**Kick-off: four-axis SCARA robot arm**

System integrators want this arm for cells that assemble battery modules and appliance controls. They compare data sheets and reuse their own pedestals, controllers and grippers.

**Volume and cost:** 400 a year for at least five years, at no more than €5,000 works cost without the controller.

**Work**
- Reach 800 mm, vertical stroke 400 mm, payload up to 22 kg.
- At full stretch at least 6 m/s; lift 1 m/s; tool rotation 1,200°/s.
- Travel at least ±120° at the shoulder, ±135° at the elbow, ±320° at the tool.
- Repeatability ±0.05 mm in the plane.
- Pressing parts home puts 250 N upward on the tool end. The insertion station, 169 mm below the top of the stroke, puts 212 N on it sideways.

**Fit**
- Pedestal: four M12 on a 200 mm square, two 10 mm dowels 208 mm apart. The tool may pass below the mounting face.
- No more than 1,150 mm above that face, tool raised. Mass at most 55 kg.
- Grippers clamp on a 25 h7 shaft end with a flat; hubs are up to 25 mm long. They need a clear 15 mm passage up through the shaft.
- The controller gives 220 V for 1,950 W of motors, 24 V and 5 V. Its cable ends in a size 10B plug at the back of the base.
- At the head: 15 signal lines, two 6 mm and two 4 mm air lines.

**Conditions:** indoors, 5 to 40 °C, IP20.

**Faults:** when power is cut, the load stays up, and an operator can free it by hand. After a full-speed run with 22 kg into the end of shoulder or elbow travel, cheap parts must put the arm back to work.

**Means:** we have machining, grinding, sheet metal, welding, printing, assembly and finishing. Suppliers cover forgings, extrusions, iron and light-alloy castings, mouldings, gears, electronics and motion components.

# The design

**What 22 kg does at 800 mm**

The payload weighs 22 x 9.81 = 216 N, so it tilts the shoulder with 216 x 0.8 = 173 N m. The arm's own weight brings that to about 300 N m, and sideways acceleration with the tool lowered adds more. The joint bearings are therefore chosen by tilting moment as much as by drive torque.

I set 340°/s at the shoulder and 415°/s at the elbow. Together they give 5.93 x 0.8 + 7.24 x 0.35 = 7.28 m/s. The links are 450 and 350 mm, with the outer arm above the inner one so that it can fold over it.

**Two joints without backlash**

A planetary gearbox with 3 arcmin of play would let the tool wander 0.7 mm at 800 mm. I choose strain wave units with a built-in crossed roller bearing: size 32 at the shoulder, size 25 at the elbow. The flexspline stands still and the circular spline drives, so 80 to 1 becomes 81 to 1.

The elbow motor could sit in the base and drive through a long belt, but the belt's stretch would then lie between motor and tool. On the elbow axis, the 1.3 kg motor adds only 1.3 x 0.45² = 0.26 kg m² at the shoulder, against 14 for the payload. It rides in the outer arm.

At the shoulder, 750 W gives 2.39 x 81 = 194 N m, so the reducer's 118 N m sets the rating; the peak is 304. At the elbow, 400 W gives 1.27 x 81 = 103 N m before losses, rated 77, with a peak of 178. With 22 kg, I estimate that shoulder motion asks up to 172 N m of the elbow, and elbow motion 257 of the shoulder. The controller lowers accelerations as the payload grows.

**One shaft that lifts and turns**

A separate screw beside a guided shaft would need a carriage and a second guide, all carried at the end of the arm. A hollow 25 mm ball screw spline does both jobs with two rotating nuts. The spline nut sits in the frame's nose and takes the tool's bending; the screw nut sits above it, in a plate on top of a housing.

The nuts span 209 mm. Stroke, 29 mm of tool end, two 16 mm collars and two 4 mm bumpers bring that to 678 mm. A 700 mm shaft leaves 22 mm: 16 for the stop ledge under the spline nut and 6 of clearance. It reaches 1,033 mm at the top. Its 18 mm bore is the gripper's passage.

Lift: a 400 W motor drives the screw nut by belt, 24 to 36 teeth. With a 25 mm lead, the ideal force is 1.27 x 1.5 x 2π / 0.025 = 479 N; I rate it at 420 N. Payload and shaft weigh 231 N and ask 0.61 N m at the motor. A 2 N m spring-applied brake holds them.

Roll: a third 400 W motor works through a 10 to 1 gearhead and a belt from 36 to 54 teeth, 15 to 1 in all. The 30 N m peak pulls 30 / 0.043 = 700 N, hence a 25 mm wide belt. The load would otherwise screw itself down through the spline nut with 0.92 N m, so this motor has a brake too. A button on the head frees both.

The controller limits shaft bending to 50 N m. That is about 45 MPa in the plain tube; with the ball grooves I estimate 53.

**A runaway into the end of travel**

At full stretch the payload moves at 4.75 m/s about the shoulder and carries ½ x 22 x 4.75² = 248 J. With arm and rotor I estimate 435 J. A rigid stop that gives 1 mm would see 435 kN, and the reducer's bearing stands 65.

So a hardened 20 mm pin in the inner arm runs into a block of soft 1050 aluminium with drilled cells. At the shoulder, 20 mm of crush means 435 / 0.020 = 22 kN on average. The elbow has a smaller block for 110 J. Both unscrew and draw off outward with the arms in place.

**Castings at 400 a year**

The mass limit rules out iron. Machining the inner arm from solid would start from about 18 kg of aluminium, and die-casting tools shared by only 2,000 arms would weigh on the €5,000 aim. Base, inner arm, outer frame and nut housing are therefore sand cast in A356, hollowed by cores, with draft outside, and machined mainly where something seats or passes.

Most round parts are turned from 6061; most plates are laser-cut. The plastic skin is injection moulded. The cover's turret has a skirt hanging inside, which thermoforming from one sheet cannot make. The cover is of flame-rated ABS, 3 mm thick, and 2,000 covers share the mould.

**Thirteen leads past two joints**

Hollow-shaft reducers would take the cables inside, but would push the motors off their axes and add belts. One outside conduit of 29 mm bore runs from the base to a swivelling elbow on the elbow axis. It carries three motor and three encoder cables, the brake supply, an earth wire, the 15-core cable and four air tubes. Power and encoder cables lie on opposite sides, with the tubes between them. The shoulder motor's cables stay in the base.

**Heat under a closed cover**

IP20 needs no seals, but a fan or vents would expose the drives to dirt. Instead, flat aluminium posts carry the lift and roll motors and lead their heat into the frame. The lift pair conducts 167 x 0.0012 / 0.097 = 2.1 W/K; I count on 1.6 after joint losses. At 60 W I expect the head about 20 K above the room.

**Order of assembly and service**

The shoulder flange takes motor and reducer on the bench, then closes the base. The inner arm bolts on from above. In the outer arm, the elbow drive goes in first, then the spline nut with its pulley; the roll belt is laid on, and the nut housing comes down over it. The posts and drives follow, then the lift belt. The screw nut is wound onto the shaft with its plate, and that plate is tightened with both nuts on the shaft and the belts slack. The outer arm, with its reducer, is bolted to the inner arm from below. Harness, connector plate, cover and the shaft's collars go on last.

Both belts enclose the shaft, so changing one means lifting the shaft out. For the lift belt, the brake above its motor comes off too; for the roll belt, the housing and both drives. Changing the shoulder motor means taking off the arm and flange. I accept this for the compact head.

**Check against the brief**

- Reach 800 mm, stroke 400 mm: met.
- Payload 22 kg: not shown yet, even for a load centred at the shaft's end; a centre that hangs lower or off the axis needs gentler moves. Tilting reaches an estimated 573 of 580 N m at the shoulder and 252 of 258 at the elbow, and only because the controller limits tool force. The elbow's drive needs 172 of its 178 N m. Such thin margins on estimates need new sums with weighed parts and, if those fail, larger joint units.
- Speeds: designed for 7.28 m/s, 1.18 m/s and 1,400°/s; to be tested. With 22 kg at full stretch, 6 m/s is missed: with the shoulder at its 5.93 rad/s and the outer arm at 9.52, it would pull 22 x (5.93² x 0.45 + 9.52² x 0.35) = 1,046 N on the shaft, and the controller allows 500 at most. I ask the buyer whether 10 kg with the shaft raised, which pulls 475 N, will do at 6 m/s; 22 kg needs a thicker shaft and larger joint units, which add mass and cost. All four motors must run above their rated 3,000 rpm, the elbow's fastest at 5,600, which the suppliers of motors and reducers must confirm.
- Travel: met joint by joint, at ±132°, ±152.5° and ±360°; the longer crush blocks will take from the first two, and must leave ±120° and ±135°. Not every combination is free: the controller keeps the shaft out of a 280 mm wide strip behind the shoulder, where the head would meet conduit and connector.
- Repeatability: to be tested. Fully lowered, the shaft bends more than 1 mm while it is swung, and must settle.
- Pressing 250 N: met; the lift is rated 420 N.
- Sideways 212 N: met for short insertions at the stated height, where 50 N m / 0.236 m = 212 N. Across the stretched arm the shoulder must hold 212 x 0.8 = 170 N m, above its rated 118, so a long push there is missed. Pressing a part home is short and may use the peak of 304; a push that lasts belongs within 118 / 212 = 0.556 m of the shoulder axis. Farther out, the shoulder needs a larger reducer, unless the buyer confirms that pushes are short. The elbow holds 212 x 0.35 = 74 N m of its rated 77, so its losses must be confirmed. At the bottom only 107 N is allowed.
- Height: met, 1,033 of 1,150 mm.
- Mass: my estimates run from 43 to 46 kg, the latter without the harness; to be weighed.
- Pedestal, plug and supplies: met, with holes for M12 on a 200 mm square, dowel holes 208 mm apart and a size 10B connector. The motors total 1,950 W. The shaft's end passes 67 mm below the mounting face.
- Gripper: met, with 29 mm of shaft end for 25 mm hubs, drawn at 24.98 mm (h7) with a flat, and an 18 mm bore for the 15 mm passage.
- Signal and air lines: met, with a 15-contact socket and two couplings each for 6 and 4 mm tube.
- IP20: to be tested. The cover has no vents, and its skirt leaves a gap of 9 mm over the nut plate. Use at 40 °C is to be tested too; the head then nears 60 °C, and the torque left to the motors must be worked out from their suppliers' curves.
- Power cut: two brakes hold the load, with 2 N m against 0.61 at the lift motor and 1.3 x 15 = 19.5 against 0.92 at the roll, so that part is met. The button frees it only while the controller still gives 24 V; in a full blackout, release by hand is missed. A 24 V battery in the base must then feed the brakes through the button, but be dead while the main plug is out, when no drive slows the load; its size and charging have to be worked out, and a test must show that the load sinks slowly.
- Runaway: to be tested, and missed in one case: with the shaft down and full load, the shaft itself may bend. Both blocks must crush over a longer way, which costs travel beyond ±120° and ±135°; the length that spares the shaft has to be worked out, and whether the 12° and 17.5° to spare are enough for it.
- Cost: not costed; quotes for 400 a year must be added up against the €5,000. Sand castings, laser-cut plates, standard motors and coaxial drives serve it.

**Still open**

The model below settles none of these points yet. Its release waits for all of them:
- the brake battery
- the longer crush blocks
- the buyer's answer on the load at 6 m/s
- the buyer's answer on long sideways pushes, or a larger shoulder reducer
- the payload sums with weighed parts
- the suppliers' figures for motor speeds, the elbow's losses and motor torque at 40 °C
- the costing

design.py (build123d, millimetres) builds the pieces and their assembly, and ends with product, the parts list, where each made piece names the folder of its shop programs. Its other words: bodies: what moves as one, the first standing still; joins: how the copies of a body hold; joints: a tree, each at 0 in the pose drawn; couples: gears, screws, belts and cables; cables: drawn only; order: each copy with the way it comes from, and how far; show: about six seconds of the product at work; stands: false if it is held, hung or bolted down; mounted: what a wall, door or bench holds; carries: the load of its use; yearly: how many are made in a year; spec: the ratings, loads, sizes and flows of such a product; lead: screwed in along its way; drives: what moves each axis; tools: tool points with their payload; unit: two parts of one bought reducer or screw. Part 1 of 4:

FILE: design.py
"""Four-axis SCARA robot: 800 mm reach, 400 mm stroke, 22 kg payload. J1 stands at the origin, the arm along -x."""

import functools
from math import asin, atan2, ceil, copysign, cos, degrees, pi, radians, sin, sqrt, tan
from types import SimpleNamespace as Sizes

from build123d import *


UP = (Align.CENTER, Align.CENTER, Align.MIN)
DOWN = (Align.CENTER, Align.CENTER, Align.MAX)
CENTRE = [(0, 0)]
PITCH = {3: 0.5, 4: 0.7, 5: 0.8, 6: 1, 8: 1.25, 10: 1.5}
CLEAR = {3: 3.4, 4: 4.5, 5: 5.5, 6: 6.6, 8: 9, 12: 14}
LEAD_IN = 0.5
EDGE_BREAK = 0.3  # on the cut edges that a hand meets: base, shoulder flange, inner arm, belly plate and frame
DRAFT = 1.1  # sand castings
PLAY, FINE_PLAY = 0.04, 0.02  # a pilot is so much under its bore; the fine ones centre the wave generators, in bores that are finish-turned to H7
PIN_OVER = 0.01  # hardened pins are ground to m6
MARK_D, MARK_DEPTH = 4, 4  # notches to line the robot up by

# Axes
INNER_LINK, OUTER_LINK = 450, 350
ELBOW_X, QUILL_X = -INNER_LINK, -INNER_LINK - OUTER_LINK
SHOULDER_RANGE, ELBOW_RANGE, ROLL_RANGE = 132, 152.5, 360
STROKE, LIFT_LEFT = 400, 169  # at the top the tool's seat is still 4 under the nose boss

# Servomotors with IEC pilots and shafts: 750 W in an 80 frame, 400 W in a 60 frame
LARGE = Sizes(frame=80, across=104, length=138, brake=0, flange=8, pilot=70, circle=90, screw=6, shaft=19, shaft_l=35, key=6, key_l=20, seal=32)
SMALL = Sizes(frame=60, across=80, length=100, brake=0, flange=8, pilot=50, circle=70, screw=5, shaft=14, shaft_l=30, key=5, key_l=16, seal=26)
BRAKED = Sizes(**{**vars(SMALL), "length": 118, "brake": 18})  # on J4: without a brake the load would screw the quill down through the spline nut
PILOT_H, SEAL_H, ENCODER_H, PLUG_L, POWER_PLUG, ENCODER_PLUG = 3, 6, 22, 12, 40, 11
MOTOR_FLANGE_T, MOTOR_THREAD, KEY_ROOM = 15, 9.5, (8, 3)  # the motors' threads are blind, so that no hole passes the grease seals
ADAPTER_D, ADAPTER_T, ADAPTER_SPIGOT, ADAPTER_L = 80, 4, 60, 8  # under J2's motor; it carries the shaft seal
ADAPTER_GROOVE, ADAPTER_GROOVE_Z, ADAPTER_O_RING = (2, 1.2), 4, 58.5  # wide and deep; its middle above the shoulder; the ring's mean diameter
# Hat-type strain wave units, sizes 32 and 25; gap is from the motor's face to their seat
SIZE_32 = Sizes(d=142, ring=24, circle=132, screw=5, rollers=116, roller=5, out_d=110, length=42, out_circle=100, teeth=81, face=14, ratio=80, motor=LARGE, gap=MOTOR_FLANGE_T)
SIZE_25 = Sizes(d=110, ring=20, circle=102, screw=4, rollers=90, roller=4, out_d=85, length=34, out_circle=77, teeth=63, face=12, ratio=80, motor=SMALL, gap=MOTOR_FLANGE_T + ADAPTER_T)
REDUCER_SCREWS, HAT_T, CORD = 12, 4, 1.5
WASHER_D, WASHER_T, WASHER_CIRCLE = 36, 4, 28

# Base
FOOT, FOOT_T, FOOT_R, FOOT_EDGE, BOLT_SQUARE, BOLT_PAD, PAD_DEPTH, PAD_R = 240, 18, 16, 2, 200, 33, 1.5, 8
RELIEF_W, RELIEF_H, DOWEL_D, DOWEL_Y, DATUM_X = 128, 3, 10, 104, -119.5
BODY_R, BODY_TAPER, REAR_X, REAR_STOCK, BASE_WALL = 97, 11, 171, 6, 10
DECK_Z, DECK_SLOPE, DECK_BLEND, COLUMN_BLEND = 264, 10, 1.5, 3
NECK_R, NECK_BORE, BASE_H, NECK_RING, NECK_SEAT, NECK_PLAY, NECK_THREAD = 89, 146, 312, 19, 9, 0.12, 17.5
REAR_WALL, REAR_THREAD, WINDOW_W, WINDOW_H, WINDOW_R, WINDOW_DEPTH, WINDOW_Z = 12, 7.5, 92, 176, 8.5, 17, 120
HATCH_D, HATCH_SEAT, HATCH_CIRCLE, HATCH_DEPTH, HATCH_T, HATCH_THREAD = 96, 124, 110, 6, 2, 7.5
CONDUIT_X, FITTING_THREAD, FITTING_PITCH, FITTING_BORE = 141, 32, 1.5, 27
EYE_X, EYE_Y, EARTH_X, EARTH_Z, EARTH_THREAD = 117, 46, 141, 12, 8
BASE_EARTH_AT, BASE_EARTH_TURN = (46, -34), 234  # on the floor inside, where a driver reaches it through the neck
RIB_X, RIB_Y, RIB_W, RIB_T, RIB_R, BASE_CLIP_Z = 102, 9, 36, 10, 12, 172  # a rib hangs from the deck and holds the harness clamp toward the window
TOP_D, TOP_H, TOP_RECESS, TOP_FLOOR, TOP_CIRCLE, SPIGOT_H = 179, 16, 150, 11, 164, 8
TOP_SCREW, TOP_SCREWS = 6, (0, 36, 72, 108, 144, 216, 252, 288, 324)
TOP_DOWEL, TOP_DOWEL_L, TOP_DOWEL_DEPTH, TOP_DOWEL_SEAT = 8, 20, 12, 9  # how deep in the base, and the blind hole in the flange
TOP_DOWEL_TIGHT, TOP_DOWEL_SLIP = 7.99, 8.03  # the reamers for base and flange
SHOULDER_PILOT, ELBOW_PILOT = 4, 2  # how deep the reducers sit in their flanges
SHOULDER_Z = BASE_H + TOP_FLOOR - SHOULDER_PILOT

# Hard stops: on each axis a hardened striker in the inner arm runs into a block of soft aluminium that straddles a lug. The block's cells fold and limit
# the force; after a crash it is unscrewed and drawn off outward, with the arms on. At full speed with 22 kg, the rotors included:
#   J1: 435 J, 20 mm of crush, 27 kN at most. That is 29 kN on the flange's bolt circle, where friction holds 17 and the dowels 90; the bearing stands 65 kN.
#   J2: 110 J, 7.5 mm, 20 kN at most. The arm stands 1.2 deg before the nose boss would meet it; the bearing stands 36 kN.
# Each has the angle at which it meets, its striker's radius, length and height, the block's radii and thickness, the lug's width, and the cells with their angles.
STRIKER_D, STRIKER_TIGHT, STRIKER_PULL, STRIKER_THREAD, BLOCK_PLAY = 20, 19.98, 10, 18, 0.3  # pull dowels ISO 8735, in seats from a press-fit reamer
SHOULDER_STOP = Sizes(meets=SHOULDER_RANGE + 1.5, r=87, pin=60, proud=15, inner=73, outer=97, t=12, lug=34, cell=10, cells=(22, 33))
ELBOW_STOP = Sizes(meets=ELBOW_RANGE + 1, r=97, pin=50, proud=9, inner=87, outer=107, t=8, lug=24, cell=6, cells=(14,))
STOP_TURN, BLOCK_FLAT, BLOCK_SCREW_Y, BLOCK_R = 18, 96, 7, 1.5  # J1's lug stands between two of the flange's screws
EAR, EAR_SCREWS, EAR_THREAD, STRIKER_BOSS = (124, 30), (115, 13), 10, 34  # how far J2's block reaches and how wide; its screws likewise
SUNK_HEAD = 2.24  # of a countersunk screw, in diameters

# Zeros: a setting pin drops through the inner arm into the flange at J1, and rises through it into the frame at J2.
# J3 is set with the lower collar flush with the nose boss, and J4 by the quill's flat.
PIN_D, PIN_DEPTH, ELBOW_PIN_AT = 6, 8, (-70, 35)  # at J2

# Connector plate, seen from behind: across, and up from the window's middle
PLATE_W, PLATE_H, PLATE_T, PLATE_SCREW_Y, PLATE_SCREW_Z = 114, 192, 4, 52, 88
MAIN_AT, MAIN_CUT, MAIN_SCREWS, MAIN_FLANGE = (-24, -38), (35, 65), (32, 83), 6  # rectangular connector, size 10B
REAR_AIR = [(32, -72 + 19 * k) for k in range(4)]
REAR_SOCKET_AT, REAR_EARTH_AT, REAR_SCREEN_AT = (11, -52), (11, -14), (2, -79)
HOLDER_AT, HOLDER_SCREWS, CELL_PITCH = (0, 23), 30, 16
ENCODER_BOARD, ENCODER_BOARD_AT, BOARD_T, BOARD_EDGE, BOARD_POST, BOARD_STUD = (84, 42), (0, 61), 1.6, 4, 6, 4

# Inner arm
ARM_Z, ARM_H, ARM_W, ARM_BULGE = 344, 59, 153, 13
END_REACH, END_R, END_WALL, END_GAP, END_INSET, SEAM_R = 94, 30, 2.5, 0.8, 2, 0.5
PEG_D, PEG_PLAY, PEG_DRAFT, PEG_BORE, PEG_Y, PEG_DEPTH, PEG_HOLE = 7, 0.2, 0.6, 3.6, 15, 10, 12
PEG_SCREW_X, PEG_SCREW_WELL = 6, 16  # a set screw bites each peg from below
CAP_D, CAP_T, CAP_PLAY, ELBOW_CAP_D, ELBOW_CAP_CIRCLE, CAP_THREAD = 150, 1.5, 0.6, 120, 108, 8
MAGNET_D, MAGNET_H, MAGNET_CIRCLE = 10, 3, 133  # the shoulder cap shows no screws: three magnets hold it, and a sucker lifts it
SHOULDER_WEB, ELBOW_WEB, SHOULDER_WELL, ELBOW_WELL = 14, 12, 116, 92
ARM_WALL, ROOM_X, ROOM_L, ROOM_W, CORE_HOLE, CORE_PITCH = 8, -230, 260, 150, 70, 140
BELLY_L, BELLY_W, BELLY_SCREWS = 240, 100, (140, 86)
USER_HOLES = {size: [(x, -y), (x, y)] for size, x, y in ((6, -320, 41), (4, -334, 30))}  # threads for the user's valves and cable ties

# Outer arm: the frame's origin is on J2, at its underside
FRAME_Z, FRAME_H, FRAME_R, FRAME_WALL, FRAME_FLOOR = 413, 51, 59, 7, 16.5
FRAME_NOSE, FRAME_TAIL, FLAT_W, FRAME_MARK_X = -362, 23, 20, -206
PAD_Z, ELBOW_PAD, NOSE_PAD, NOSE_SPIGOT, NUT_SEAT_Z = 14, 121, 123, 96, 20
POCKETS, POCKET_W, POCKET_FLOOR = ((-158, 62), (-245, 92)), 68, 8
HUB_D, HUB_H, HUB_SPIGOT, HUB_MARK = 136, 6, 90, 2
HUB_FIXING, HUB_THREAD, HUB_DOWEL, HUB_DOWEL_DEPTH = 124, 8, 4, 5  # two screws and a dowel hold the elbow flange without the reducer
FRAME_EARTH_CIRCLE, FRAME_EARTH_ANGLE = 108, 225
ELBOW_Z = FRAME_Z - HUB_H + ELBOW_PILOT
BOSS_D, BOSS_H, BOSS_BORE, BOSS_FLANGE, BOSS_SEAT, BOSS_FLANGE_T, BOSS_CIRCLE, BOSS_PORT_Z = 70, 47, 57, 92, 92.4, 5, 81, 11
LEDGE_Z, LEDGE_T, LEDGE_BORE = -29, 8, 36  # in the nose boss, the lower bumper's stop

# Cover, band and panel: their origin is on J2, at the frame's rim
RIM_Z = FRAME_Z + FRAME_H
COVER_H, COVER_R, COVER_NOSE, COVER_TAIL, COVER_DRAFT, COVER_WALL = 257, 53, -359, 19, 2.5, 3
BACK_X, BACK_Z, BACK_SLOPE, BROW_SLOPE, HOLLOW_R, BROW_R, BEVEL = -181, 196, 10, 60, 30, 20, (6, 12)
TURRET_D, TURRET_Z, TURRET_HOLE, SKIRT_Z = 82, 201, 67, 126
BEVEL_BLEND, TURRET_BLEND = 5, 1.5
RING_H, RING_BORE, RING_WALL, RING_SLEEVE = 8, 62, 2.4, 4
BAND_R, BAND_H, BAND_SKIRT, BAND_LIFT, BAND_THREAD = 61.5, 6, 2, 0.3, 7.5
BAND_NOSE_SCREWS, BAND_TAIL_SCREWS = ([(x, -y), (x, y)] for x, y in ((-354, 66.5), (77.5, 25)))
BAND_SCREWS = BAND_NOSE_SCREWS + BAND_TAIL_SCREWS
BAND_FLOAT = 2  # the tail screws place the band; at the nose, band and cover are slotted under the heads, for shrinkage and warmth
COVER_ROOT, SKIRT_ROOT = COVER_WALL / 2, 0.8  # radii in the cover's inside corners, under the band and in the turret
OPENING = (-104, 36, 70)  # from, to, wide
COVER_SCREWS = [(x, s * y) for x, y in ((-110, 38), (20, 39), (42, 22)) for s in (-1, 1)]
PANEL_FRONT, PANEL_R, PANEL_T = -116, 33, 4
PANEL_Z = RIM_Z + COVER_H - COVER_WALL
PANEL_AIR = [(-91, y) for y in (26.4, 8.8, -8.8, -26.4)]
AIR_TUBES, AIR_THREAD = (6, 6, 4, 4), {6: 12, 4: 10}
LAMP_AT, LAMP_THREAD = (-54, -12), 22
BUTTON_AT, BUTTON_THREAD = (-44, 22), 16  # low enough for the conduit's elbow to swing over it
SOCKET_AT, SOCKET_CUT, SOCKET_SCREWS = (-73, 16), (19.5, 11), 25  # D-sub, shell size E; a plug's hood stands outside the elbow's sweep
JACK_THREAD, JACK_PITCH, JACK_FLATS, JACK_H, JACK_STUD = 2.85, 0.635, 4.75, 4.8, 5  # 4-40 UNC, for a D-sub plug's jackscrews
SUPPORT_W, SUPPORT_T, SUPPORT_Y, SUPPORT_FOOT, SUPPORT_TOP = 40, 4, 38, 19, 15
SUPPORT_SCREW_X, FOOT_SCREW_Y, TOP_SCREW_Y = 12, 13, -8.5
SHIM_T = 0.5  # none, one or two under each support bring the panel up to the cover's roof
SUPPORT_H = PANEL_Z - PANEL_T - FRAME_Z - PAD_Z - SHIM_T
BRAKE_BOARD, BRAKE_BOARD_Z, HEAD_CLIP_AT, DRIVER_HOLE = (38, 60), 150, (-6, 55), 8

# Ball screw spline 25 x 25, quill and collars
QUILL_D, QUILL_BORE, QUILL_L, QUILL_Z, LEAD, HELIX_START = 25, 18, 700, 164, 25, 177
HELIX_TURNS = ceil((QUILL_L - HELIX_START) / LEAD)  # the groove runs out at the top, where the screw nut is wound on
GROOVE_R, GROOVE_CIRCLE, SPLINE_ANGLES = 2, 26.4, (65, 115, 245, 295)
NUT_D, NUT_FLANGE, NUT_FLANGE_T, NUT_BODY, NUT_CIRCLE, NUT_HUB, HUB_CIRCLE = 56, 72, 6, 19, 64, 43.5, 36
SPLINE_NUT, SCREW_NUT = (-33, 34), (-27, 28)  # the turning part's ends, from the flange's seat
COLLAR_D, COLLAR_H, COLLAR_SCREW_X, COLLAR_SEAT, SLIT, COLLAR_TURN, TOOL_END = 52, 16, 17.5, 7, 1.5, -31, 29
BUMPER_D, BUMPER_BORE, BUMPER_T = 51, 26, 4
SNAP_WIRE, SNAP_PLAY, SNAP_GAP, SNAP_SUNK = 2, 0.1, 4, 3.5  # a wire ring DIN 7993 A25 carries the upper collar, which shuts it in its groove
HOUSING_H, HOUSING_FOOT, HOUSING_FOOT_T, HOUSING_CIRCLE, HOUSING_NECK = 142, 122, 9, 113, 21
LID_D, LID_T, LID_SEAT, LID_SPIGOT, LID_CIRCLE, LID_THREAD = 92, 12, 72, 4, 82, 10  # the nut plate
LID_FLOAT = 0.3  # its screws are tightened with the quill in both nuts and the belts slack, which lines the nuts up
HOUSING_OUTSIDE = [(52, HOUSING_FOOT_T), (51, 54), (LID_D / 2, HOUSING_H)]
HOUSING_INSIDE = [(44.6, 0), (43.6, 54), (42, 98), (LID_SEAT / 2, HOUSING_H - HOUSING_NECK)]
HOUSING_SCREWS, HOUSING_SEAT, BELT_ROOM, BELT_ROOM_H = (90, 150, 210, 270), 6.5, 93, 52
WINDOW_X, ARCH_H, STRIP_W, BELT_WINDOW_Z, BELT_WINDOW_R = 8, 54, 36, 104, 10.5
SPLINE_NUT_Z, SCREW_NUT_Z = FRAME_Z + NUT_SEAT_Z, FRAME_Z + PAD_Z + HOUSING_H + LID_T
QUILL_FORCE, QUILL_MOMENT = 500, 50  # N and N m: the most that the controller puts on the quill's end, and bends it by at the spline nut

# Belt drives, HTD 5M
BELT_PITCH, BELT_LAND, BELT_BACK, RIM_T = 5, 0.57, 1.2, 1.5
LIFT_BELT_W, ROLL_BELT_W = 15, 25  # the roll belt follows the gearhead, and pulls 270 N rated and 700 N at the peak
LIFT_FACE, ROLL_FACE = LIFT_BELT_W + 1, ROLL_BELT_W + 1
ROOT_D, ROOT_SUNK, FLARE_D, FLARE_OUT = 3.2, 0.6, 6, 2.3
LIFT_TEETH, LIFT_MOTOR_TEETH, LIFT_BELT_TEETH = 36, 24, 68
ROLL_TEETH, ROLL_MOTOR_TEETH, ROLL_BELT_TEETH, GEARHEAD_RATIO, GEARHEAD_L = 54, 36, 144, 10, 68
ROLL_WEB, LIFT_WEB, PULLEY_BORE = 6.5, 12, 27
PULLEY_HUB, PULLEY_HUB_H, SQUARE, SQUARE_D, SQUARE_H = 28, 7.5, 20, 26, 18
BUSH_D, BUSH_L, BUSH_CIRCLE, BUSH_SCREWS = 26, 17, 20, 4  # a keyless bush locks the roll pulley without play: it holds 40 N m, and the peak is 20
BUSH_FLANGE, BUSH_GAP, BUSH_CONE, BUSH_GRIP = 4, 1.5, (15, 16.4), 0.03
PULLEY_SEAT, PULLEY_WEB, PULLEY_WELL = 21, 6, 10  # the lift pulley stands on the shaft's end and is screwed to it, so it cannot leave the brake
MOUNT_FRONT, MOUNT_REAR, MOUNT_W, MOUNT_T, POST_GRID, SLOT_TRAVEL, MOUNT_THREAD = -36, 40, 108, 8, (48, 98), 6, 8
STANDOFF_GRID, STANDOFF_H, BRAKE_PLATE, BRAKE_PLATE_D, BRAKE_PLATE_T = (24, 82), 30, (36, 94), 78, 4
BRAKE_D, BRAKE_H, BRAKE_CIRCLE, BRAKE_BORE, BRAKE_DISC = 76, 36, 66, 30, (4.5, 9.5)
# The posts are flat bars of aluminium: they lead the heat of motors and brakes to the frame, 1.6 W/K from J3 and 2.5 W/K from J4
LIFT_POST, ROLL_POST, POST_W, POST_T, POST_THREAD = 97, 50, 60, 10, 14

# Conduit, NW 29, and its fittings
CONDUIT_D, CONDUIT_BORE, FITTING_H, ELBOW_ANGLE, ELBOW_BEND, ELBOW_RISE = 35, 29, 47, 45, 30, 11
CLIP_D, LEAD_CLIP_D, CLIP_W, CLIP_T, CLIP_LINER = 20, 10, 12, 0.8, 1.5  # cushioned clamps, 0.8 or so under the harness and the lift motor's leads
CLIP_SCREW_X, LEAD_CLIP_SCREW_X = 18, 13
LUG_T, LUG_REACH, LUG_TUBE, LUG_WASHER = 1.6, 14, 4.2, 0.5  # ring terminals on the earth wires


def ring(d, count, start=0, at=(0, 0)):
    """Points on a bolt circle."""
    return spokes(d, [start + 360 * k / count for k in range(count)], at)


def spokes(d, angles, at=(0, 0)):
    return [(at[0] + d / 2 * cos(radians(a)), at[1] + d / 2 * sin(radians(a))) for a in angles]


def grid(size, at=(0, 0)):
    """The four corners of a rectangle."""
    return [(at[0] + i * size[0] / 2, at[1] + j * size[1] / 2) for i in (-1, 1) for j in (-1, 1)]


def holes(points, z, d, depth, on=Plane.XY):
    """Plain holes down from z; a negative depth goes up."""
    with Locations(on):
        with Locations(*[(x, y, z) for x, y in points]):
            Cylinder(d / 2, abs(depth), align=DOWN if depth > 0 else UP, mode=Mode.SUBTRACT)


def pilot_depth(size, depth):
    return abs(depth) + 3 * PITCH[size]


def tapped(points, z, size, depth, on=Plane.XY):
    """Blind threads, drilled three pitches deeper."""
    holes(points, z, size - PITCH[size], pilot_depth(size, depth) * depth / abs(depth), on)
    holes(points, z, size, depth, on)


def reamed(points, z, d, depth):
    """Blind holes for pins, drilled 2 deeper."""
    holes(points, z, round(d) - 0.2, depth + copysign(2, depth))
    holes(points, z, d, depth)


def seat(at, z, d, depth):
    """A bore with a lead-in."""
    holes([at], z, d, depth)
    with Locations(Location((*at, z), (180 * (depth > 0), 0, 0))):
        Cone(d / 2 + LEAD_IN, d / 2, LEAD_IN, align=UP, mode=Mode.SUBTRACT)


def section(*points):
    """Half the section of a round piece, as (radius, z)."""
    return Face(Wire.make_polygon([(r, 0, z) for r, z in points]))


def sleeve(outside, bore, z0, z1):
    return section((bore / 2, z0), (outside / 2, z0), (outside / 2, z1), (bore / 2, z1))


def plan(nose, tail, r, z=0, flat=FLAT_W):
    """The outer arm's outline: corners of radius r about x = nose and x = tail."""
    with BuildSketch(Plane.XY.offset(z)) as outline:
        with Locations(((nose + tail) / 2, 0)):
            RectangleRounded(tail - nose + 2 * r, flat + 2 * r, r)
    return outline.sketch


def lean(height, angle=DRAFT):
    return height * tan(radians(angle))


# ---------------------------------------------------------------- base

DECK = Plane((0, 0, DECK_Z), x_dir=(cos(radians(DECK_SLOPE)), 0, -sin(radians(DECK_SLOPE))), z_dir=(sin(radians(DECK_SLOPE)), 0, cos(radians(DECK_SLOPE))))
REAR = Plane((REAR_X, 0, WINDOW_Z), x_dir=(0, 1, 0), z_dir=(1, 0, 0))
FITTING_AT = (CONDUIT_X / cos(radians(DECK_SLOPE)), 0)
EYES = [(EYE_X / cos(radians(DECK_SLOPE)), y) for y in (-EYE_Y, EYE_Y)]
RIB = Plane((RIB_X, 0, BASE_CLIP_Z), x_dir=(0, 1, 0), z_dir=(1, 0, 0))
BASE_CLIP_SCREW = [(CLIP_SCREW_X, 0)]
SHOULDER_PIN = spokes(TOP_CIRCLE, [180])
TOP_DOWELS = ring(TOP_CIRCLE, 2, STOP_TURN)
PLATE_SCREWS = [(y, z) for y in (-PLATE_SCREW_Y, PLATE_SCREW_Y) for z in (-PLATE_SCREW_Z, 0, PLATE_SCREW_Z)]
EARTH = Plane((EARTH_X, lean(EARTH_X, BODY_TAPER) - (BODY_R - lean(EARTH_Z)) / cos(radians(BODY_TAPER)), EARTH_Z),
              z_dir=(sin(radians(BODY_TAPER)), -cos(radians(BODY_TAPER)), lean(1)))


def base_plan(r, rear, z, corner=0):
    """The column, and the box that tapers away behind it."""
    touch = (r * sin(radians(BODY_TAPER)), r * cos(radians(BODY_TAPER)))
    half = touch[1] - lean(rear - touch[0], BODY_TAPER)
    with BuildSketch(Plane.XY.offset(z)) as outline:
        with BuildLine():
            ThreePointArc(touch, (-r, 0), (touch[0], -touch[1]))
            Polyline((touch[0], -touch[1]), (rear, -half), (rear, half), touch)
        make_face()
        if corner:
            fillet(outline.vertices().sort_by(Axis.X)[-2:], corner)
    return outline.sketch


@functools.cache
def base_body(stock=0):
    """The outside of the base as it is cast, with stock on the top, the underside and the back."""
    with BuildPart() as base:
        extrude(base_plan(BODY_R + lean(stock), REAR_X + REAR_STOCK, -stock), amount=BASE_H, taper=DRAFT)
        split(bisect_by=DECK, keep=Keep.BOTTOM)
        deck = base.faces().sort_by(Axis.Z)[-1]
        fillet([e for e in deck.edges() if e.center().X < REAR_X], DECK_BLEND)
        with Locations((0, 0, DECK_Z - 30)):
            height = BASE_H + stock - DECK_Z + 30
            Cone(NECK_R + lean(height - stock), NECK_R - lean(stock), height, align=UP)
        fillet(base.faces().filter_by(DECK).sort_by(Axis.Z)[-1].inner_wires()[0].edges(), DECK_BLEND)
        with BuildSketch(Plane.XY.offset(-stock)):
            RectangleRounded(FOOT + 2 * lean(stock), FOOT + 2 * lean(stock), FOOT_R + lean(stock))
        extrude(amount=FOOT_T + stock, taper=DRAFT)
        for outer, blend in ((True, FOOT_EDGE), (False, COLUMN_BLEND)):
            rim = base.edges().filter_by_position(Axis.Z, FOOT_T - 0.01, FOOT_T + 0.01).filter_by(lambda e: e.bounding_box().size.Z < 0.01)
            fillet([e for e in rim if (max(abs(e.center().X), abs(e.center().Y)) > FOOT / 2 - 10) == outer], blend)
    return base.part


@functools.cache
def base_room(stock=0):
    """The room inside, which the core leaves."""
    with BuildPart() as room:
        extrude(base_plan(BODY_R - BASE_WALL - lean(FOOT_T), REAR_X - REAR_WALL + 2, FOOT_T, 10), amount=BASE_H, taper=DRAFT)
        split(bisect_by=DECK.offset(-BASE_WALL), keep=Keep.BOTTOM)
        fillet(room.faces().sort_by(Axis.Z)[0].edges(), 4)
        with BuildSketch(RIB):
            with Locations((RIB_Y, -RIB_R)):
                RectangleRounded(RIB_W, BASE_H - BASE_CLIP_Z, RIB_R, align=(Align.CENTER, Align.MIN))
        extrude(amount=-RIB_T, mode=Mode.SUBTRACT)
        fillet(room.faces().filter_by(DECK).sort_by(Axis.Z)[-1].inner_wires()[0].edges(), 3)
        neck, under = NECK_R - BASE_WALL, BASE_H - NECK_RING
        revolve(section((0, DECK_Z - 50), (neck, DECK_Z - 50), (neck, under - 12), (NECK_BORE / 2 - 3, under), (NECK_BORE / 2 - 3, BASE_H + stock), (0, BASE_H + stock)))
        revolve(section((0, -stock), (HATCH_D / 2, -stock), (HATCH_D / 2, FOOT_T + 1), (0, FOOT_T + 1)))
    return room.part


def make_base():
    with BuildPart() as base:
        add(base_body())
        add(base_room(), mode=Mode.SUBTRACT)
        split(bisect_by=REAR, keep=Keep.BOTTOM)
        split(bisect_by=Plane.YZ.offset(DATUM_X))  # the foot's front edge is milled, to line the robot up by
        Box(2 * FOOT, RELIEF_W, RELIEF_H, align=UP, mode=Mode.SUBTRACT)
        with Locations((FOOT, 0, 0)):
            Box(FOOT, FOOT, RELIEF_H, align=UP, mode=Mode.SUBTRACT)
        holes(CENTRE, 0, HATCH_SEAT, -HATCH_DEPTH)
        tapped(ring(HATCH_CIRCLE, 4, 45), HATCH_DEPTH, 4, -HATCH_THREAD)
        with BuildSketch(Plane.XZ.offset(FOOT / 2), Plane.XZ.offset(-FOOT / 2)):  # pads for the bolts, milled from the sides
            with Locations(*spokes(FOOT, (0, 180), (0, FOOT_T - PAD_DEPTH + PAD_R))):
                SlotCenterToCenter(2 * BOLT_PAD, 2 * PAD_R)
        extrude(amount=BOLT_PAD, both=True, mode=Mode.SUBTRACT)
        for side in (-1, 1):
            holes(CENTRE, 0, MARK_D, MARK_DEPTH, Plane((0, side * FOOT / 2, FOOT_T), z_dir=(0, side, 0)))
        holes(grid((BOLT_SQUARE, BOLT_SQUARE)), FOOT_T, CLEAR[12], FOOT_T)
        holes([(0, -DOWEL_Y), (0, DOWEL_Y)], FOOT_T, DOWEL_D, FOOT_T)
        seat((0, 0), BASE_H, NECK_BORE, NECK_SEAT)
        tapped(spokes(TOP_CIRCLE, TOP_SCREWS), BASE_H, TOP_SCREW, NECK_THREAD)
        reamed(TOP_DOWELS, BASE_H, TOP_DOWEL_TIGHT, TOP_DOWEL_DEPTH)
        with BuildSketch(REAR):
            RectangleRounded(WINDOW_W, WINDOW_H, WINDOW_R)
        extrude(amount=-WINDOW_DEPTH, mode=Mode.SUBTRACT)
        tapped(PLATE_SCREWS, 0, 4, REAR_THREAD, REAR)
        holes([FITTING_AT], 0, FITTING_THREAD, BASE_WALL + 1, DECK)
        holes(EYES, 0, 8, BASE_WALL + 1, DECK)  # for lifting eyes
        tapped(CENTRE, 0, 4, EARTH_THREAD, EARTH)
        holes(BASE_CLIP_SCREW, 0, 5, RIB_T, RIB)
        holes([BASE_EARTH_AT], FOOT_T, 4, FOOT_T)
    return base.part


def motor_seat(motor, face):
    """A bore toward the motor's face: the lip, the seal's seat and the motor's pilot, each with its lead-in."""
    seal, pilot, step = motor.seal / 2, motor.pilot / 2, face + PILOT_H + 1
    return [(seal - 3, step + SEAL_H), (seal, step + SEAL_H), (seal, step + LEAD_IN), (seal + LEAD_IN, step), (pilot, step), (pilot, face + LEAD_IN), (pilot + LEAD_IN, face)]


def shoulder_flange_section():
    """As it is turned, with the stop's lug all round, and room above the seal's lip to fit the key."""
    spigot, r, pilot, floor, top = (NECK_BORE - NECK_PLAY) / 2, TOP_D / 2, SIZE_32.d / 2, TOP_FLOOR - SHOULDER_PILOT, TOP_H + SHOULDER_STOP.t
    outside = [(spigot - LEAD_IN, -SPIGOT_H), (spigot, LEAD_IN - SPIGOT_H), (spigot, 0), (r - LEAD_IN, 0), (r, LEAD_IN), (r, top - LEAD_IN), (r - LEAD_IN, top)]
    recess = [(TOP_RECESS / 2, top), (TOP_RECESS / 2, TOP_FLOOR), (pilot + LEAD_IN, TOP_FLOOR), (pilot, TOP_FLOOR - LEAD_IN), (pilot, floor)]
    bore, room = motor_seat(LARGE, floor - MOTOR_FLANGE_T), (LARGE.seal / 2 + KEY_ROOM[0], floor - KEY_ROOM[1])
    return outside, recess, [(room[0], floor), room, (bore[0][0], room[1]), *bore]


TOP_COUNTERBORE = (10.5, 6.5)
BLOCK_FACE = Plane((BLOCK_FLAT, 0, SHOULDER_STOP.t / 2), x_dir=(0, 1, 0), z_dir=(1, 0, 0))
BLOCK_HOLES = spokes(2 * BLOCK_SCREW_Y, (0, 180))
ON_RIM = Location((0, 0, TOP_H), (0, 0, STOP_TURN))
LUG_FACE = Plane(ON_RIM * BLOCK_FACE.location)


def make_shoulder_flange():
    with BuildPart() as flange:
        revolve(section(*sum(shoulder_flange_section(), [])))
        with BuildSketch(Plane(ON_RIM)):  # the ring comes off down to the rim, but for the lug
            Circle(TOP_D)
            Rectangle(TOP_D, SHOULDER_STOP.lug, align=(Align.MIN, Align.CENTER), mode=Mode.SUBTRACT)
        extrude(amount=SHOULDER_STOP.t, mode=Mode.SUBTRACT)
        holes(BLOCK_HOLES, 0, 6, BLOCK_FLAT - SHOULDER_STOP.inner, LUG_FACE)
        holes(spokes(TOP_CIRCLE, TOP_SCREWS), TOP_H, CLEAR[TOP_SCREW], TOP_H)
        holes(spokes(TOP_CIRCLE, TOP_SCREWS), TOP_H, *TOP_COUNTERBORE)
        holes(SHOULDER_PIN, TOP_H, PIN_D, TOP_H)
        reamed(TOP_DOWELS, 0, TOP_DOWEL_SLIP, -TOP_DOWEL_SEAT)
        holes(ring(SIZE_32.circle, REDUCER_SCREWS), TOP_H, SIZE_32.screw, TOP_H + SPIGOT_H)
        tapped(ring(LARGE.circle, 4, 45), -SPIGOT_H, LARGE.screw, -MOTOR_THREAD)
    return flange.part


def cells(stop):
    return spokes(2 * stop.r, [side * angle for side in (-1, 1) for angle in stop.cells])


def block_plan(stop):
    """The arc of a crush block about its joint, with its cells; its middle is on +x."""
    span = 180 - stop.meets - degrees(asin(STRIKER_D / 2 / stop.r))
    with BuildSketch() as arc:
        Circle(stop.outer)
        Circle(stop.inner, mode=Mode.SUBTRACT)
        Polygon((0, 0), *spokes(4 * stop.outer, (-span, span)), align=None, mode=Mode.INTERSECT)
        fillet(arc.vertices().filter_by(lambda v: abs(v.Y) > 1), BLOCK_R)
        with Locations(*cells(stop)):
            Circle(stop.cell / 2, mode=Mode.SUBTRACT)
    return arc.sketch


def shoulder_block_plan():
    with BuildSketch() as outline:
        add(block_plan(SHOULDER_STOP))
        split(bisect_by=BLOCK_FACE, keep=Keep.BOTTOM)
        with BuildSketch(mode=Mode.SUBTRACT):
            Circle(TOP_D / 2)
            Rectangle(TOP_D, SHOULDER_STOP.lug + BLOCK_PLAY, mode=Mode.INTERSECT)
    return outline.sketch


def make_shoulder_crush_block():
    with BuildPart() as block:
        extrude(shoulder_block_plan(), amount=SHOULDER_STOP.t)
        holes(BLOCK_HOLES, 0, CLEAR[6], BLOCK_FLAT - SHOULDER_STOP.inner, BLOCK_FACE)
    return block.part


def make_bottom_plate():
    with BuildPart() as plate:
        Cylinder(HATCH_SEAT / 2 - 0.5, HATCH_T, align=UP)
        holes(ring(HATCH_CIRCLE, 4, 45), HATCH_T, CLEAR[4], HATCH_T)
    return plate.part


def board_holes(size, at=(0, 0)):
    return grid((size[0] - 2 * BOARD_EDGE, size[1] - 2 * BOARD_EDGE), at)


REAR_SOCKET_SCREWS = spokes(SOCKET_SCREWS, (90, 270), REAR_SOCKET_AT)
HOLDER_HOLES = spokes(HOLDER_SCREWS, (0, 180), HOLDER_AT)
PLATE_TAPS = {3: REAR_SOCKET_SCREWS + HOLDER_HOLES + board_holes(ENCODER_BOARD, ENCODER_BOARD_AT), 4: grid(MAIN_SCREWS, MAIN_AT) + [REAR_EARTH_AT, REAR_SCREEN_AT]}


def make_connector_plate():
    with BuildPart() as plate:
        with BuildSketch():
            RectangleRounded(PLATE_W, PLATE_H, 4)
            with Locations(MAIN_AT):
                RectangleRounded(*MAIN_CUT, 2, mode=Mode.SUBTRACT)
            with Locations(REAR_SOCKET_AT):
                RectangleRounded(*SOCKET_CUT[::-1], 3, mode=Mode.SUBTRACT)
        extrude(amount=PLATE_T)
        holes(PLATE_SCREWS, PLATE_T, CLEAR[4], PLATE_T)
        for size, points in PLATE_TAPS.items():
            holes(points, PLATE_T, size, PLATE_T)
        for at, tube in zip(REAR_AIR, AIR_TUBES):
            holes([at], PLATE_T, AIR_THREAD[tube], PLATE_T)
    return plate.part


def make_board(size):
    with BuildPart() as board:
        with BuildSketch():
            RectangleRounded(*size, 2)
        extrude(amount=BOARD_T)
        holes(board_holes(size), BOARD_T, 3.2, BOARD_T)
    return board.part


def make_encoder_board():
    return make_board(ENCODER_BOARD)


def make_brake_board():
    return make_board(BRAKE_BOARD)


# ---------------------------------------------------------------- inner arm

SHOULDER_SEAT = SHOULDER_Z + SIZE_32.length - ARM_Z
ELBOW_SEAT = ELBOW_Z - SIZE_25.length - ARM_Z
SHOULDER_ROOM, ELBOW_ROOM = (SIZE_32.d + 4, 6.5), (SIZE_25.d + 4, 20)  # the outer rings and their screws turn in these
ELBOW_AT = (ELBOW_X, 0)
SHOULDER_STRIKER = spokes(2 * SHOULDER_STOP.r, [180 + STOP_TURN])
MAGNETS = ring(MAGNET_CIRCLE, 3, 60)
ELBOW_STRIKER = spokes(2 * ELBOW_STOP.r, [0], ELBOW_AT)
SETTING_HOLES = SHOULDER_PIN + [(ELBOW_X + ELBOW_PIN_AT[0], ELBOW_PIN_AT[1])]
CORE_HOLES = spokes(CORE_PITCH, (0, 180), (ROOM_X, 0))
END_Y = ARM_W / 2 - END_R
END_X = sqrt((END_REACH - END_R) ** 2 - END_Y ** 2)  # the seam, where the flank begins to turn
END_ANGLE = degrees(atan2(END_Y, END_X))
END_BACK = END_INSET - lean(ARM_H / 2)  # how far the casting stands back under a cover, at its parting
PEG_X = sqrt((END_REACH - END_BACK) ** 2 - PEG_Y ** 2)
ARM_ENDS = [Plane((x + way * PEG_X, 0, ARM_H / 2), x_dir=(0, way, 0), z_dir=(way, 0, 0)) for x, way in ((0, 1), (ELBOW_X, -1))]
PEGS = [(-PEG_Y, 0), (PEG_Y, 0)]
PEG_SCREWS = [(x + way * (PEG_X - PEG_SCREW_X), y) for x, way in ((0, 1), (ELBOW_X, -1)) for y, _ in PEGS]
PEG_SCREW_Z = (ARM_H - PEG_D + PEG_PLAY) / 2 + lean(PEG_SCREW_X, PEG_DRAFT)  # where their tips meet the pegs
FLANK_R = ((ARM_H / 2) ** 2 + ARM_BULGE ** 2) / (2 * ARM_BULGE)


def flank(middle, half_height, r=FLANK_R):
    """Three points of a convex flank that reaches out to middle."""
    edge = middle - r + sqrt(r * r - half_height ** 2)
    return (edge, -half_height), (middle, 0), (edge, half_height)


@functools.cache
def arm_body(stock=0):
    """The outside of the inner arm: convex flanks, and ends that are set back for their covers."""
    half, middle = ARM_H / 2 + stock, Plane((ELBOW_X / 2, 0, ARM_H / 2))
    with BuildPart() as arm:
        with BuildSketch(Plane.YZ.offset(ELBOW_X / 2)):
            with Locations((0, ARM_H / 2)):
                with BuildLine() as outline:
                    points = flank(ARM_W / 2 + ARM_BULGE, half)
                    ThreePointArc(*points)
                    ThreePointArc(*[(-y, z) for y, z in points])
                    Line(points[0], (-points[0][0], -half))
                    Line(points[2], (-points[0][0], half))
                add(Face(outline.wire()))
        extrude(amount=INNER_LINK, both=True)
        with BuildPart(mode=Mode.INTERSECT):
            with BuildSketch(middle) as between:
                Rectangle(INNER_LINK + 2 * END_X, 2 * ARM_W)
            extrude(between.sketch, amount=half + 1, both=True, taper=DRAFT)
        fillet(arm.edges().filter_by(lambda e: e.bounding_box().size.Z > 1), SEAM_R)  # the flanks' ends, at the covers' seams
        with BuildSketch(middle) as ends:
            SlotCenterToCenter(INNER_LINK, 2 * (END_REACH - END_BACK))
            Rectangle(2 * INNER_LINK, ARM_W - 2 * END_BACK, mode=Mode.INTERSECT)
            fillet(ends.vertices().filter_by(lambda v: abs(v.Y) > END_Y), END_R - END_BACK)
        extrude(amount=half, both=True, taper=DRAFT)
    return arm.part


@functools.cache
def arm_room(prints=0):
    """The box section between the joints, with a frame round its middle, a boss for J2's striker and two holes for the core."""
    with BuildPart() as room:
        with Locations(*[(ROOM_X + s * (ROOM_L + ARM_WALL) / 4, 0, ARM_H / 2) for s in (-1, 1)]):
            Box((ROOM_L - ARM_WALL) / 2, ROOM_W, ARM_H - 2 * ARM_WALL)
        with Locations(*ELBOW_STRIKER):
            Cylinder(STRIKER_BOSS / 2, ARM_H, align=UP, mode=Mode.SUBTRACT)
        fillet(room.edges().filter_by(lambda e: e.bounding_box().size.Z < 1 or abs(e.center().Y) > 1), 8)
        with BuildSketch(Plane.YZ.offset(ROOM_X)):
            with Locations((0, ARM_H / 2)):
                SlotOverall(ROOM_W - 40, 24)
        extrude(amount=ARM_WALL, both=True)
        with Locations(*[(x, y, -prints) for x, y in CORE_HOLES]):
            Cylinder(CORE_HOLE / 2, ARM_H / 2 + prints, align=UP)
    return room.part


def make_inner_arm():
    with BuildPart() as arm:
        add(arm_body())
        add(arm_room(), mode=Mode.SUBTRACT)
        holes(CENTRE, 0, SHOULDER_ROOM[0], -SHOULDER_ROOM[1])
        seat((0, 0), SHOULDER_ROOM[1], SIZE_32.out_d, SHOULDER_ROOM[1] - SHOULDER_SEAT)
        holes(CENTRE, ARM_H, CAP_D + CAP_PLAY, CAP_T)
        holes(CENTRE, ARM_H, SHOULDER_WELL, ARM_H - SHOULDER_SEAT - SHOULDER_WEB)
        holes(ring(SIZE_32.out_circle, REDUCER_SCREWS), ARM_H, CLEAR[SIZE_32.screw], ARM_H)
        reamed(SHOULDER_STRIKER, 0, STRIKER_TIGHT, SHOULDER_STOP.proud - SHOULDER_STOP.pin)
        holes(MAGNETS, ARM_H - CAP_T, MAGNET_D + 0.1, MAGNET_H)
        holes([ELBOW_AT], ARM_H, *ELBOW_ROOM)
        seat(ELBOW_AT, ARM_H - ELBOW_ROOM[1], SIZE_25.out_d, ARM_H - ELBOW_ROOM[1] - ELBOW_SEAT)
        holes([ELBOW_AT], 0, ELBOW_CAP_D + CAP_PLAY, -CAP_T)
        holes([ELBOW_AT], 0, ELBOW_WELL, ELBOW_WEB - ELBOW_SEAT)
        holes(ring(SIZE_25.out_circle, REDUCER_SCREWS, at=ELBOW_AT), ARM_H, CLEAR[SIZE_25.screw], ARM_H)
        tapped(ring(ELBOW_CAP_CIRCLE, 4, 45, ELBOW_AT), CAP_T, 3, -CAP_THREAD)
        reamed(ELBOW_STRIKER, ARM_H, STRIKER_TIGHT, ELBOW_STOP.pin - ELBOW_STOP.proud)
        holes(SETTING_HOLES, ARM_H, PIN_D, ARM_H)
        for size, points in USER_HOLES.items():
            holes(points, ARM_H, size, ARM_WALL)
        with BuildSketch():
            with Locations((ROOM_X, 0)):
                SlotOverall(BELLY_L + CAP_PLAY, BELLY_W + CAP_PLAY)
        extrude(amount=CAP_T, mode=Mode.SUBTRACT)
        holes(grid(BELLY_SCREWS, (ROOM_X, 0)), 0, 3, -ARM_WALL)
        for end in ARM_ENDS:
            holes(PEGS, 2, PEG_D, PEG_HOLE + 2, end)
            with Locations(*[end.location * Pos(*at, -PEG_HOLE) * Rot(180, 0, 0) for at in PEGS]):  # the drill's point
                Cone(PEG_D / 2, 0, 2, align=UP, mode=Mode.SUBTRACT)
        holes(PEG_SCREWS, 0, CLEAR[4], -PEG_SCREW_WELL)
        holes(PEG_SCREWS, 0, 4, -ARM_H / 2)
    return arm.part


def end_section(reach, wall):
    """The flank's section out to reach from an axis; with wall, that of the room behind it, which runs out at the top and the bottom."""
    land, r = reach - END_BACK + END_GAP / 2, FLANK_R - wall
    half = sqrt(r * r - (land - reach - ARM_BULGE + FLANK_R) ** 2) if wall else ARM_H / 2
    arc, high = flank(reach + ARM_BULGE - wall, half, r), ARM_H / 2 + wall
    with BuildSketch(Plane.XZ) as profile:
        with BuildLine():
            ThreePointArc(*arc)
            Polyline(arc[2], *[(land, high)] * bool(wall), (0, high), (0, -high), *[(land, -high)] * bool(wall), arc[0])
        make_face()
    return profile.sketch


@functools.cache
def end_body(wall=0):
    """The flank, carried round an end of the arm: an arc about the joint between two corners."""
    with BuildPart() as end:
        revolve(Rot(0, 0, -END_ANGLE) * end_section(END_REACH, wall), Axis.Z, 2 * END_ANGLE)
        for s in (-1, 1):
            corner = Pos(END_X, s * END_Y) * Rot(0, 0, s * END_ANGLE)
            revolve(corner * end_section(END_R, wall), Axis(corner.position, (0, 0, s)), 90 - END_ANGLE)
    return end.part


def end_pegs():
    r, bore, root = (PEG_D - PEG_PLAY) / 2, PEG_BORE / 2, END_BACK + ARM_BULGE - END_WALL + 1.2
    tip = r - lean(PEG_DEPTH, PEG_DRAFT)
    with BuildPart() as pegs:
        with Locations(*[Location((PEG_X, y, 0), (0, 90, 0)) for y, _ in PEGS]):
            add(Solid.revolve(section((bore, -PEG_DEPTH), (tip - LEAD_IN, -PEG_DEPTH), (tip, LEAD_IN - PEG_DEPTH), (r + lean(root, PEG_DRAFT), root), (bore - 0.25, root)), 360, Axis.Z))
    return pegs.part


def make_end_cover():
    with BuildPart() as cover:
        add(end_body())
        add(end_body(END_WALL), mode=Mode.SUBTRACT)
        split(bisect_by=Plane.YZ.offset(END_X + END_GAP))
        add(end_pegs())
    return cover.part


def make_shoulder_cap():
    with BuildPart() as cap:
        Cylinder(CAP_D / 2, CAP_T, align=UP)
    return cap.part


def make_elbow_cap():
    with BuildPart() as cap:
        Cylinder(ELBOW_CAP_D / 2, CAP_T, align=UP)
        holes(ring(ELBOW_CAP_CIRCLE, 4, 45), CAP_T, CLEAR[3], CAP_T)
    return cap.part


def make_belly_plate():
    with BuildPart() as plate:
        with BuildSketch():
            SlotOverall(BELLY_L, BELLY_W)
        extrude(amount=CAP_T)
        holes(grid(BELLY_SCREWS), CAP_T, CLEAR[3], CAP_T)
    return plate.part


def make_generator_washer():
    with BuildPart() as washer:
        Cylinder(WASHER_D / 2, WASHER_T, align=UP)
        chamfer(washer.edges().filter_by(GeomType.CIRCLE), LEAD_IN)
        holes(CENTRE, WASHER_T, CLEAR[5], WASHER_T)
        holes(ring(WASHER_CIRCLE, 3, 60), WASHER_T, CLEAR[3], WASHER_T)
    return washer.part


# ---------------------------------------------------------------- outer arm

def pitch_radius(teeth):
    return teeth * BELT_PITCH / (2 * pi)


def tip_radius(teeth):
    return pitch_radius(teeth) - BELT_LAND


def centre_distance(large, small, belt):
    b = (belt - (large + small) / 2) * BELT_PITCH / 4
    return b + sqrt(b * b - (pitch_radius(large) - pitch_radius(small)) ** 2 / 2)


NOSE_AT = (-OUTER_LINK, 0)
LIFT_AT = (-OUTER_LINK + centre_distance(LIFT_TEETH, LIFT_MOTOR_TEETH, LIFT_BELT_TEETH), 0)
ROLL_AT = (-OUTER_LINK + centre_distance(ROLL_TEETH, ROLL_MOTOR_TEETH, ROLL_BELT_TEETH), 0)
POSTS = grid(POST_GRID, LIFT_AT) + grid(POST_GRID, ROLL_AT)
POST_MIDDLES = spokes(POST_GRID[1], (-90, 90), LIFT_AT) + spokes(POST_GRID[1], (-90, 90), ROLL_AT)
POST_HOLES = spokes(POST_GRID[0], (0, 180))
POST_SEAT, POST_COUNTERBORE = 12, (9.5, 5.5)

SUPPORT_FEET = grid((2 * SUPPORT_SCREW_X, 2 * (SUPPORT_Y + FOOT_SCREW_Y)))
FRAME_LUG, FRAME_LUG_AT = (ELBOW_STOP.outer - ELBOW_STOP.inner, ELBOW_STOP.lug), (-(ELBOW_STOP.outer + ELBOW_STOP.inner) / 2, 0)
EAR_HOLES = spokes(EAR_SCREWS[1], (-90, 90), (EAR_SCREWS[0], 0))
FRAME_EAR_HOLES = [(-x, y) for x, y in EAR_HOLES]
FRAME_MARKS = [(FRAME_MARK_X, s * (FLAT_W / 2 + FRAME_R)) for s in (-1, 1)]
HUB_FIXINGS, HUB_DOWEL_AT = ring(HUB_FIXING, 2), spokes(HUB_FIXING, [90])
FRAME_EARTH = spokes(FRAME_EARTH_CIRCLE, [FRAME_EARTH_ANGLE])
FRAME_DRAFT = 1.6


def frame_body(stock=0):
    """The outside of the tray as it is cast, with stock on the underside and the rim."""
    with BuildPart() as frame:
        extrude(plan(FRAME_NOSE, FRAME_TAIL, FRAME_R + lean(FRAME_H + stock), FRAME_H + stock), amount=FRAME_H + 2 * stock, dir=(0, 0, -1), taper=DRAFT)
    return frame.part


def frame_room(stock=0):
    """The hollow of the tray, with two pockets in its floor and a boss for the spline nut."""
    with BuildPart() as tray:
        inside = FRAME_R - FRAME_WALL + lean(FRAME_H + stock, FRAME_DRAFT)
        extrude(plan(FRAME_NOSE, FRAME_TAIL, inside, FRAME_H + stock), amount=FRAME_H + stock - FRAME_FLOOR, dir=(0, 0, -1), taper=FRAME_DRAFT)
        fillet(tray.faces().sort_by(Axis.Z)[0].edges(), 3)
        with Locations((*NOSE_AT, FRAME_FLOOR)):
            Cone(NOSE_SPIGOT / 2 + 7, NOSE_SPIGOT / 2 + 7 - (NUT_SEAT_Z + stock - FRAME_FLOOR) * 0.9, NUT_SEAT_Z + stock - FRAME_FLOOR, align=UP, mode=Mode.SUBTRACT)
        for x, length in POCKETS:
            with BuildPart() as pocket:
                with BuildSketch(Plane.XY.offset(FRAME_FLOOR)) as mouth:
                    with Locations((x, 0)):
                        RectangleRounded(length, POCKET_W, 12)
                extrude(mouth.sketch, amount=FRAME_FLOOR - POCKET_FLOOR, dir=(0, 0, -1), taper=10)
                fillet(pocket.faces().sort_by(Axis.Z)[0].edges(), 3)
    return tray.part


def make_arm_frame():
    with BuildPart() as frame:
        add(frame_body())
        add(frame_room(), mode=Mode.SUBTRACT)
        holes(CENTRE, FRAME_H, ELBOW_PAD, FRAME_H - PAD_Z)
        seat((0, 0), 0, HUB_SPIGOT, -PAD_Z)
        holes(ring(SIZE_25.circle, REDUCER_SCREWS), PAD_Z, SIZE_25.screw, PAD_Z)
        holes(SUPPORT_FEET, PAD_Z, 5, PAD_Z)
        holes(FRAME_EARTH, PAD_Z, 4, PAD_Z)
        tapped(HUB_FIXINGS, 0, 4, -HUB_THREAD)
        reamed(HUB_DOWEL_AT, 0, HUB_DOWEL, -HUB_DOWEL_DEPTH)
        reamed([ELBOW_PIN_AT], 0, PIN_D, -PIN_DEPTH)
        with BuildSketch():  # the lug of J2's stop
            with Locations(FRAME_LUG_AT):
                RectangleRounded(*FRAME_LUG, BLOCK_R)
        extrude(amount=-ELBOW_STOP.t)
        tapped(FRAME_EAR_HOLES, 0, 4, -EAR_THREAD)
        holes(FRAME_MARKS, 0, MARK_D, -MARK_DEPTH)
        with BuildSketch(Plane.XY.offset(PAD_Z)):
            with Locations(*POST_MIDDLES):
                SlotCenterToCenter(POST_W, POST_SEAT)
        extrude(amount=FRAME_FLOOR + 3 - PAD_Z, mode=Mode.SUBTRACT)
        holes(POSTS, PAD_Z, CLEAR[5], PAD_Z)
        holes(POSTS, 0, POST_COUNTERBORE[0], -POST_COUNTERBORE[1])
        spigot = (NOSE_SPIGOT - PLAY) / 2
        with Locations(NOSE_AT):
            add(Solid.revolve(section((spigot, PAD_Z), (NOSE_PAD / 2, PAD_Z), (NOSE_PAD / 2, FRAME_H), (spigot - LEAD_IN, FRAME_H), (spigot - LEAD_IN, NUT_SEAT_Z), (spigot, NUT_SEAT_Z - LEAD_IN)), 360, Axis.Z), mode=Mode.SUBTRACT)
        seat(NOSE_AT, NUT_SEAT_Z, NUT_D, NUT_SEAT_Z)
        seat(NOSE_AT, 0, BOSS_SEAT, -BOSS_FLANGE_T)
        holes(ring(NUT_CIRCLE, 6, at=NOSE_AT) + ring(BOSS_CIRCLE, 4, 45, NOSE_AT), NUT_SEAT_Z, 4, NUT_SEAT_Z)
        holes(spokes(HOUSING_CIRCLE, HOUSING_SCREWS, NOSE_AT), PAD_Z, 5, PAD_Z)
        tapped(BAND_SCREWS, FRAME_H, 3, BAND_THREAD)
    return frame.part


def elbow_block_plan():
    with BuildSketch() as outline:
        add(block_plan(ELBOW_STOP))
        with Locations((EAR[0], 0)):
            RectangleRounded(EAR[0] - ELBOW_STOP.r, EAR[1], 4, align=(Align.MAX, Align.CENTER))
        RectangleRounded(2 * ELBOW_STOP.outer + BLOCK_PLAY, ELBOW_STOP.lug + BLOCK_PLAY, BLOCK_R, mode=Mode.SUBTRACT)
    return outline.sketch


def make_elbow_crush_block():
    with BuildPart() as block:
        extrude(elbow_block_plan(), amount=ELBOW_STOP.t)
        with Locations(*[(x, y, ELBOW_STOP.t) for x, y in EAR_HOLES]):
            CounterSinkHole(CLEAR[4] / 2, SUNK_HEAD * 4 / 2, counter_sink_angle=90)
    return block.part


def elbow_flange_section():
    """Drawn like the shoulder's, motor side down, from the face that meets the frame. Its bore centres the motor adapter."""
    spigot, r, pilot, floor, bore = (HUB_SPIGOT - PLAY) / 2, HUB_D / 2, SIZE_25.d / 2, HUB_H - ELBOW_PILOT, ADAPTER_SPIGOT / 2
    face = floor - MOTOR_FLANGE_T
    outside = [(spigot - LEAD_IN, face), (spigot, face + LEAD_IN), (spigot, 0), (r - LEAD_IN, 0), (r, LEAD_IN), (r, HUB_H - LEAD_IN), (r - LEAD_IN, HUB_H)]
    return outside, [(pilot + LEAD_IN, HUB_H), (pilot, HUB_H - LEAD_IN), (pilot, floor)], [(bore + LEAD_IN, floor), (bore, floor - LEAD_IN), (bore, face + LEAD_IN), (bore + LEAD_IN, face)]


def make_elbow_flange():
    with BuildPart() as flange:
        revolve(section(*sum(elbow_flange_section(), [])))
        holes(ring(SIZE_25.circle, REDUCER_SCREWS) + HUB_FIXINGS, HUB_H, CLEAR[SIZE_25.screw], HUB_H)
        holes([(x, -y) for x, y in HUB_DOWEL_AT], HUB_H, HUB_DOWEL, HUB_H)
        holes(spokes(HUB_D, [90]), HUB_H, HUB_MARK, HUB_H)  # J2's zero mark
        tapped(ring(SMALL.circle, 4, 45), HUB_H - ELBOW_PILOT - MOTOR_FLANGE_T, SMALL.screw, -MOTOR_THREAD)
    return flange.part


def motor_adapter_section():
    """From the motor's face."""
    r, spigot, top = ADAPTER_D / 2, (ADAPTER_SPIGOT - FINE_PLAY) / 2, ADAPTER_T + ADAPTER_L
    outside = [(r - LEAD_IN, 0), (r, LEAD_IN), (r, ADAPTER_T - LEAD_IN), (r - LEAD_IN, ADAPTER_T), (spigot, ADAPTER_T), (spigot, top - LEAD_IN), (spigot - LEAD_IN, top)]
    bore = motor_seat(SMALL, 0)
    return outside, [(bore[0][0], top), *bore]


def make_motor_adapter():  # with the shaft screw and the motor's four screws out, it lifts off with motor and seal, and the wave generator stays in the reducer
    (wide, deep), middle = ADAPTER_GROOVE, ADAPTER_T + ADAPTER_GROOVE_Z
    with BuildPart() as adapter:
        revolve(section(*sum(motor_adapter_section(), [])))
        revolve(sleeve(ADAPTER_D, ADAPTER_SPIGOT - 2 * deep, middle - wide / 2, middle + wide / 2), mode=Mode.SUBTRACT)
        holes(ring(SMALL.circle, 4, 45), ADAPTER_T, CLEAR[SMALL.screw], ADAPTER_T)
    return adapter.part


def nose_boss_section():
    r, flange, bore = BOSS_D / 2, BOSS_FLANGE / 2, BOSS_BORE / 2
    outside = [(r - 2, -BOSS_H), (r, 2 - BOSS_H), (r, 0), (flange - LEAD_IN, 0), (flange, LEAD_IN), (flange, BOSS_FLANGE_T - LEAD_IN), (flange - LEAD_IN, BOSS_FLANGE_T)]
    ledge = [(bore, LEDGE_Z + LEDGE_T), (LEDGE_BORE / 2, LEDGE_Z + LEDGE_T), (LEDGE_BORE / 2, LEDGE_Z + LEAD_IN), (LEDGE_BORE / 2 + LEAD_IN, LEDGE_Z), (bore, LEDGE_Z)]
    return outside, [(bore, BOSS_FLANGE_T), *ledge, (bore, 1 - BOSS_H), (bore + 1, -BOSS_H)]


BOSS_PORT = Plane((-BOSS_D / 2, 0, BOSS_PORT_Z - BOSS_H), z_dir=(-1, 0, 0))


def make_nose_boss():
    with BuildPart() as boss:
        revolve(section(*sum(nose_boss_section(), [])))
        holes(ring(BOSS_CIRCLE, 4, 45), BOSS_FLANGE_T, CLEAR[4], BOSS_FLANGE_T)
        holes(CENTRE, 0, 5, 10, BOSS_PORT)  # for the grease gun's needle
    return boss.part


def make_nut_housing():
    foot = HOUSING_FOOT / 2
    with BuildPart() as housing:
        revolve(section((foot, 0), (foot, HOUSING_FOOT_T), *HOUSING_OUTSIDE, (LID_SEAT / 2, HOUSING_H), *HOUSING_INSIDE[::-1]))
        seat((0, 0), 0, NOSE_SPIGOT, -HOUSING_SEAT)
        holes(CENTRE, 0, BELT_ROOM, -BELT_ROOM_H)
        seat((0, 0), HOUSING_H, LID_SEAT, HOUSING_NECK)
        with BuildSketch(Plane.YZ.offset(WINDOW_X)):
            Rectangle(2 * HOUSING_FOOT, 2 * ARCH_H)  # open at the foot: the housing is lowered over the roll belt
            with Locations(*[(s * (STRIP_W + HOUSING_FOOT) / 2, HOUSING_H) for s in (-1, 1)]):  # the lift belt goes in from the top, round a strip
                RectangleRounded(HOUSING_FOOT, 2 * (HOUSING_H - BELT_WINDOW_Z), BELT_WINDOW_R)
        extrude(amount=HOUSING_FOOT, mode=Mode.SUBTRACT)
        holes(spokes(HOUSING_CIRCLE, HOUSING_SCREWS), HOUSING_FOOT_T, CLEAR[5], HOUSING_FOOT_T)
        tapped(ring(LID_CIRCLE, 4), HOUSING_H, 5, LID_THREAD)
    return housing.part
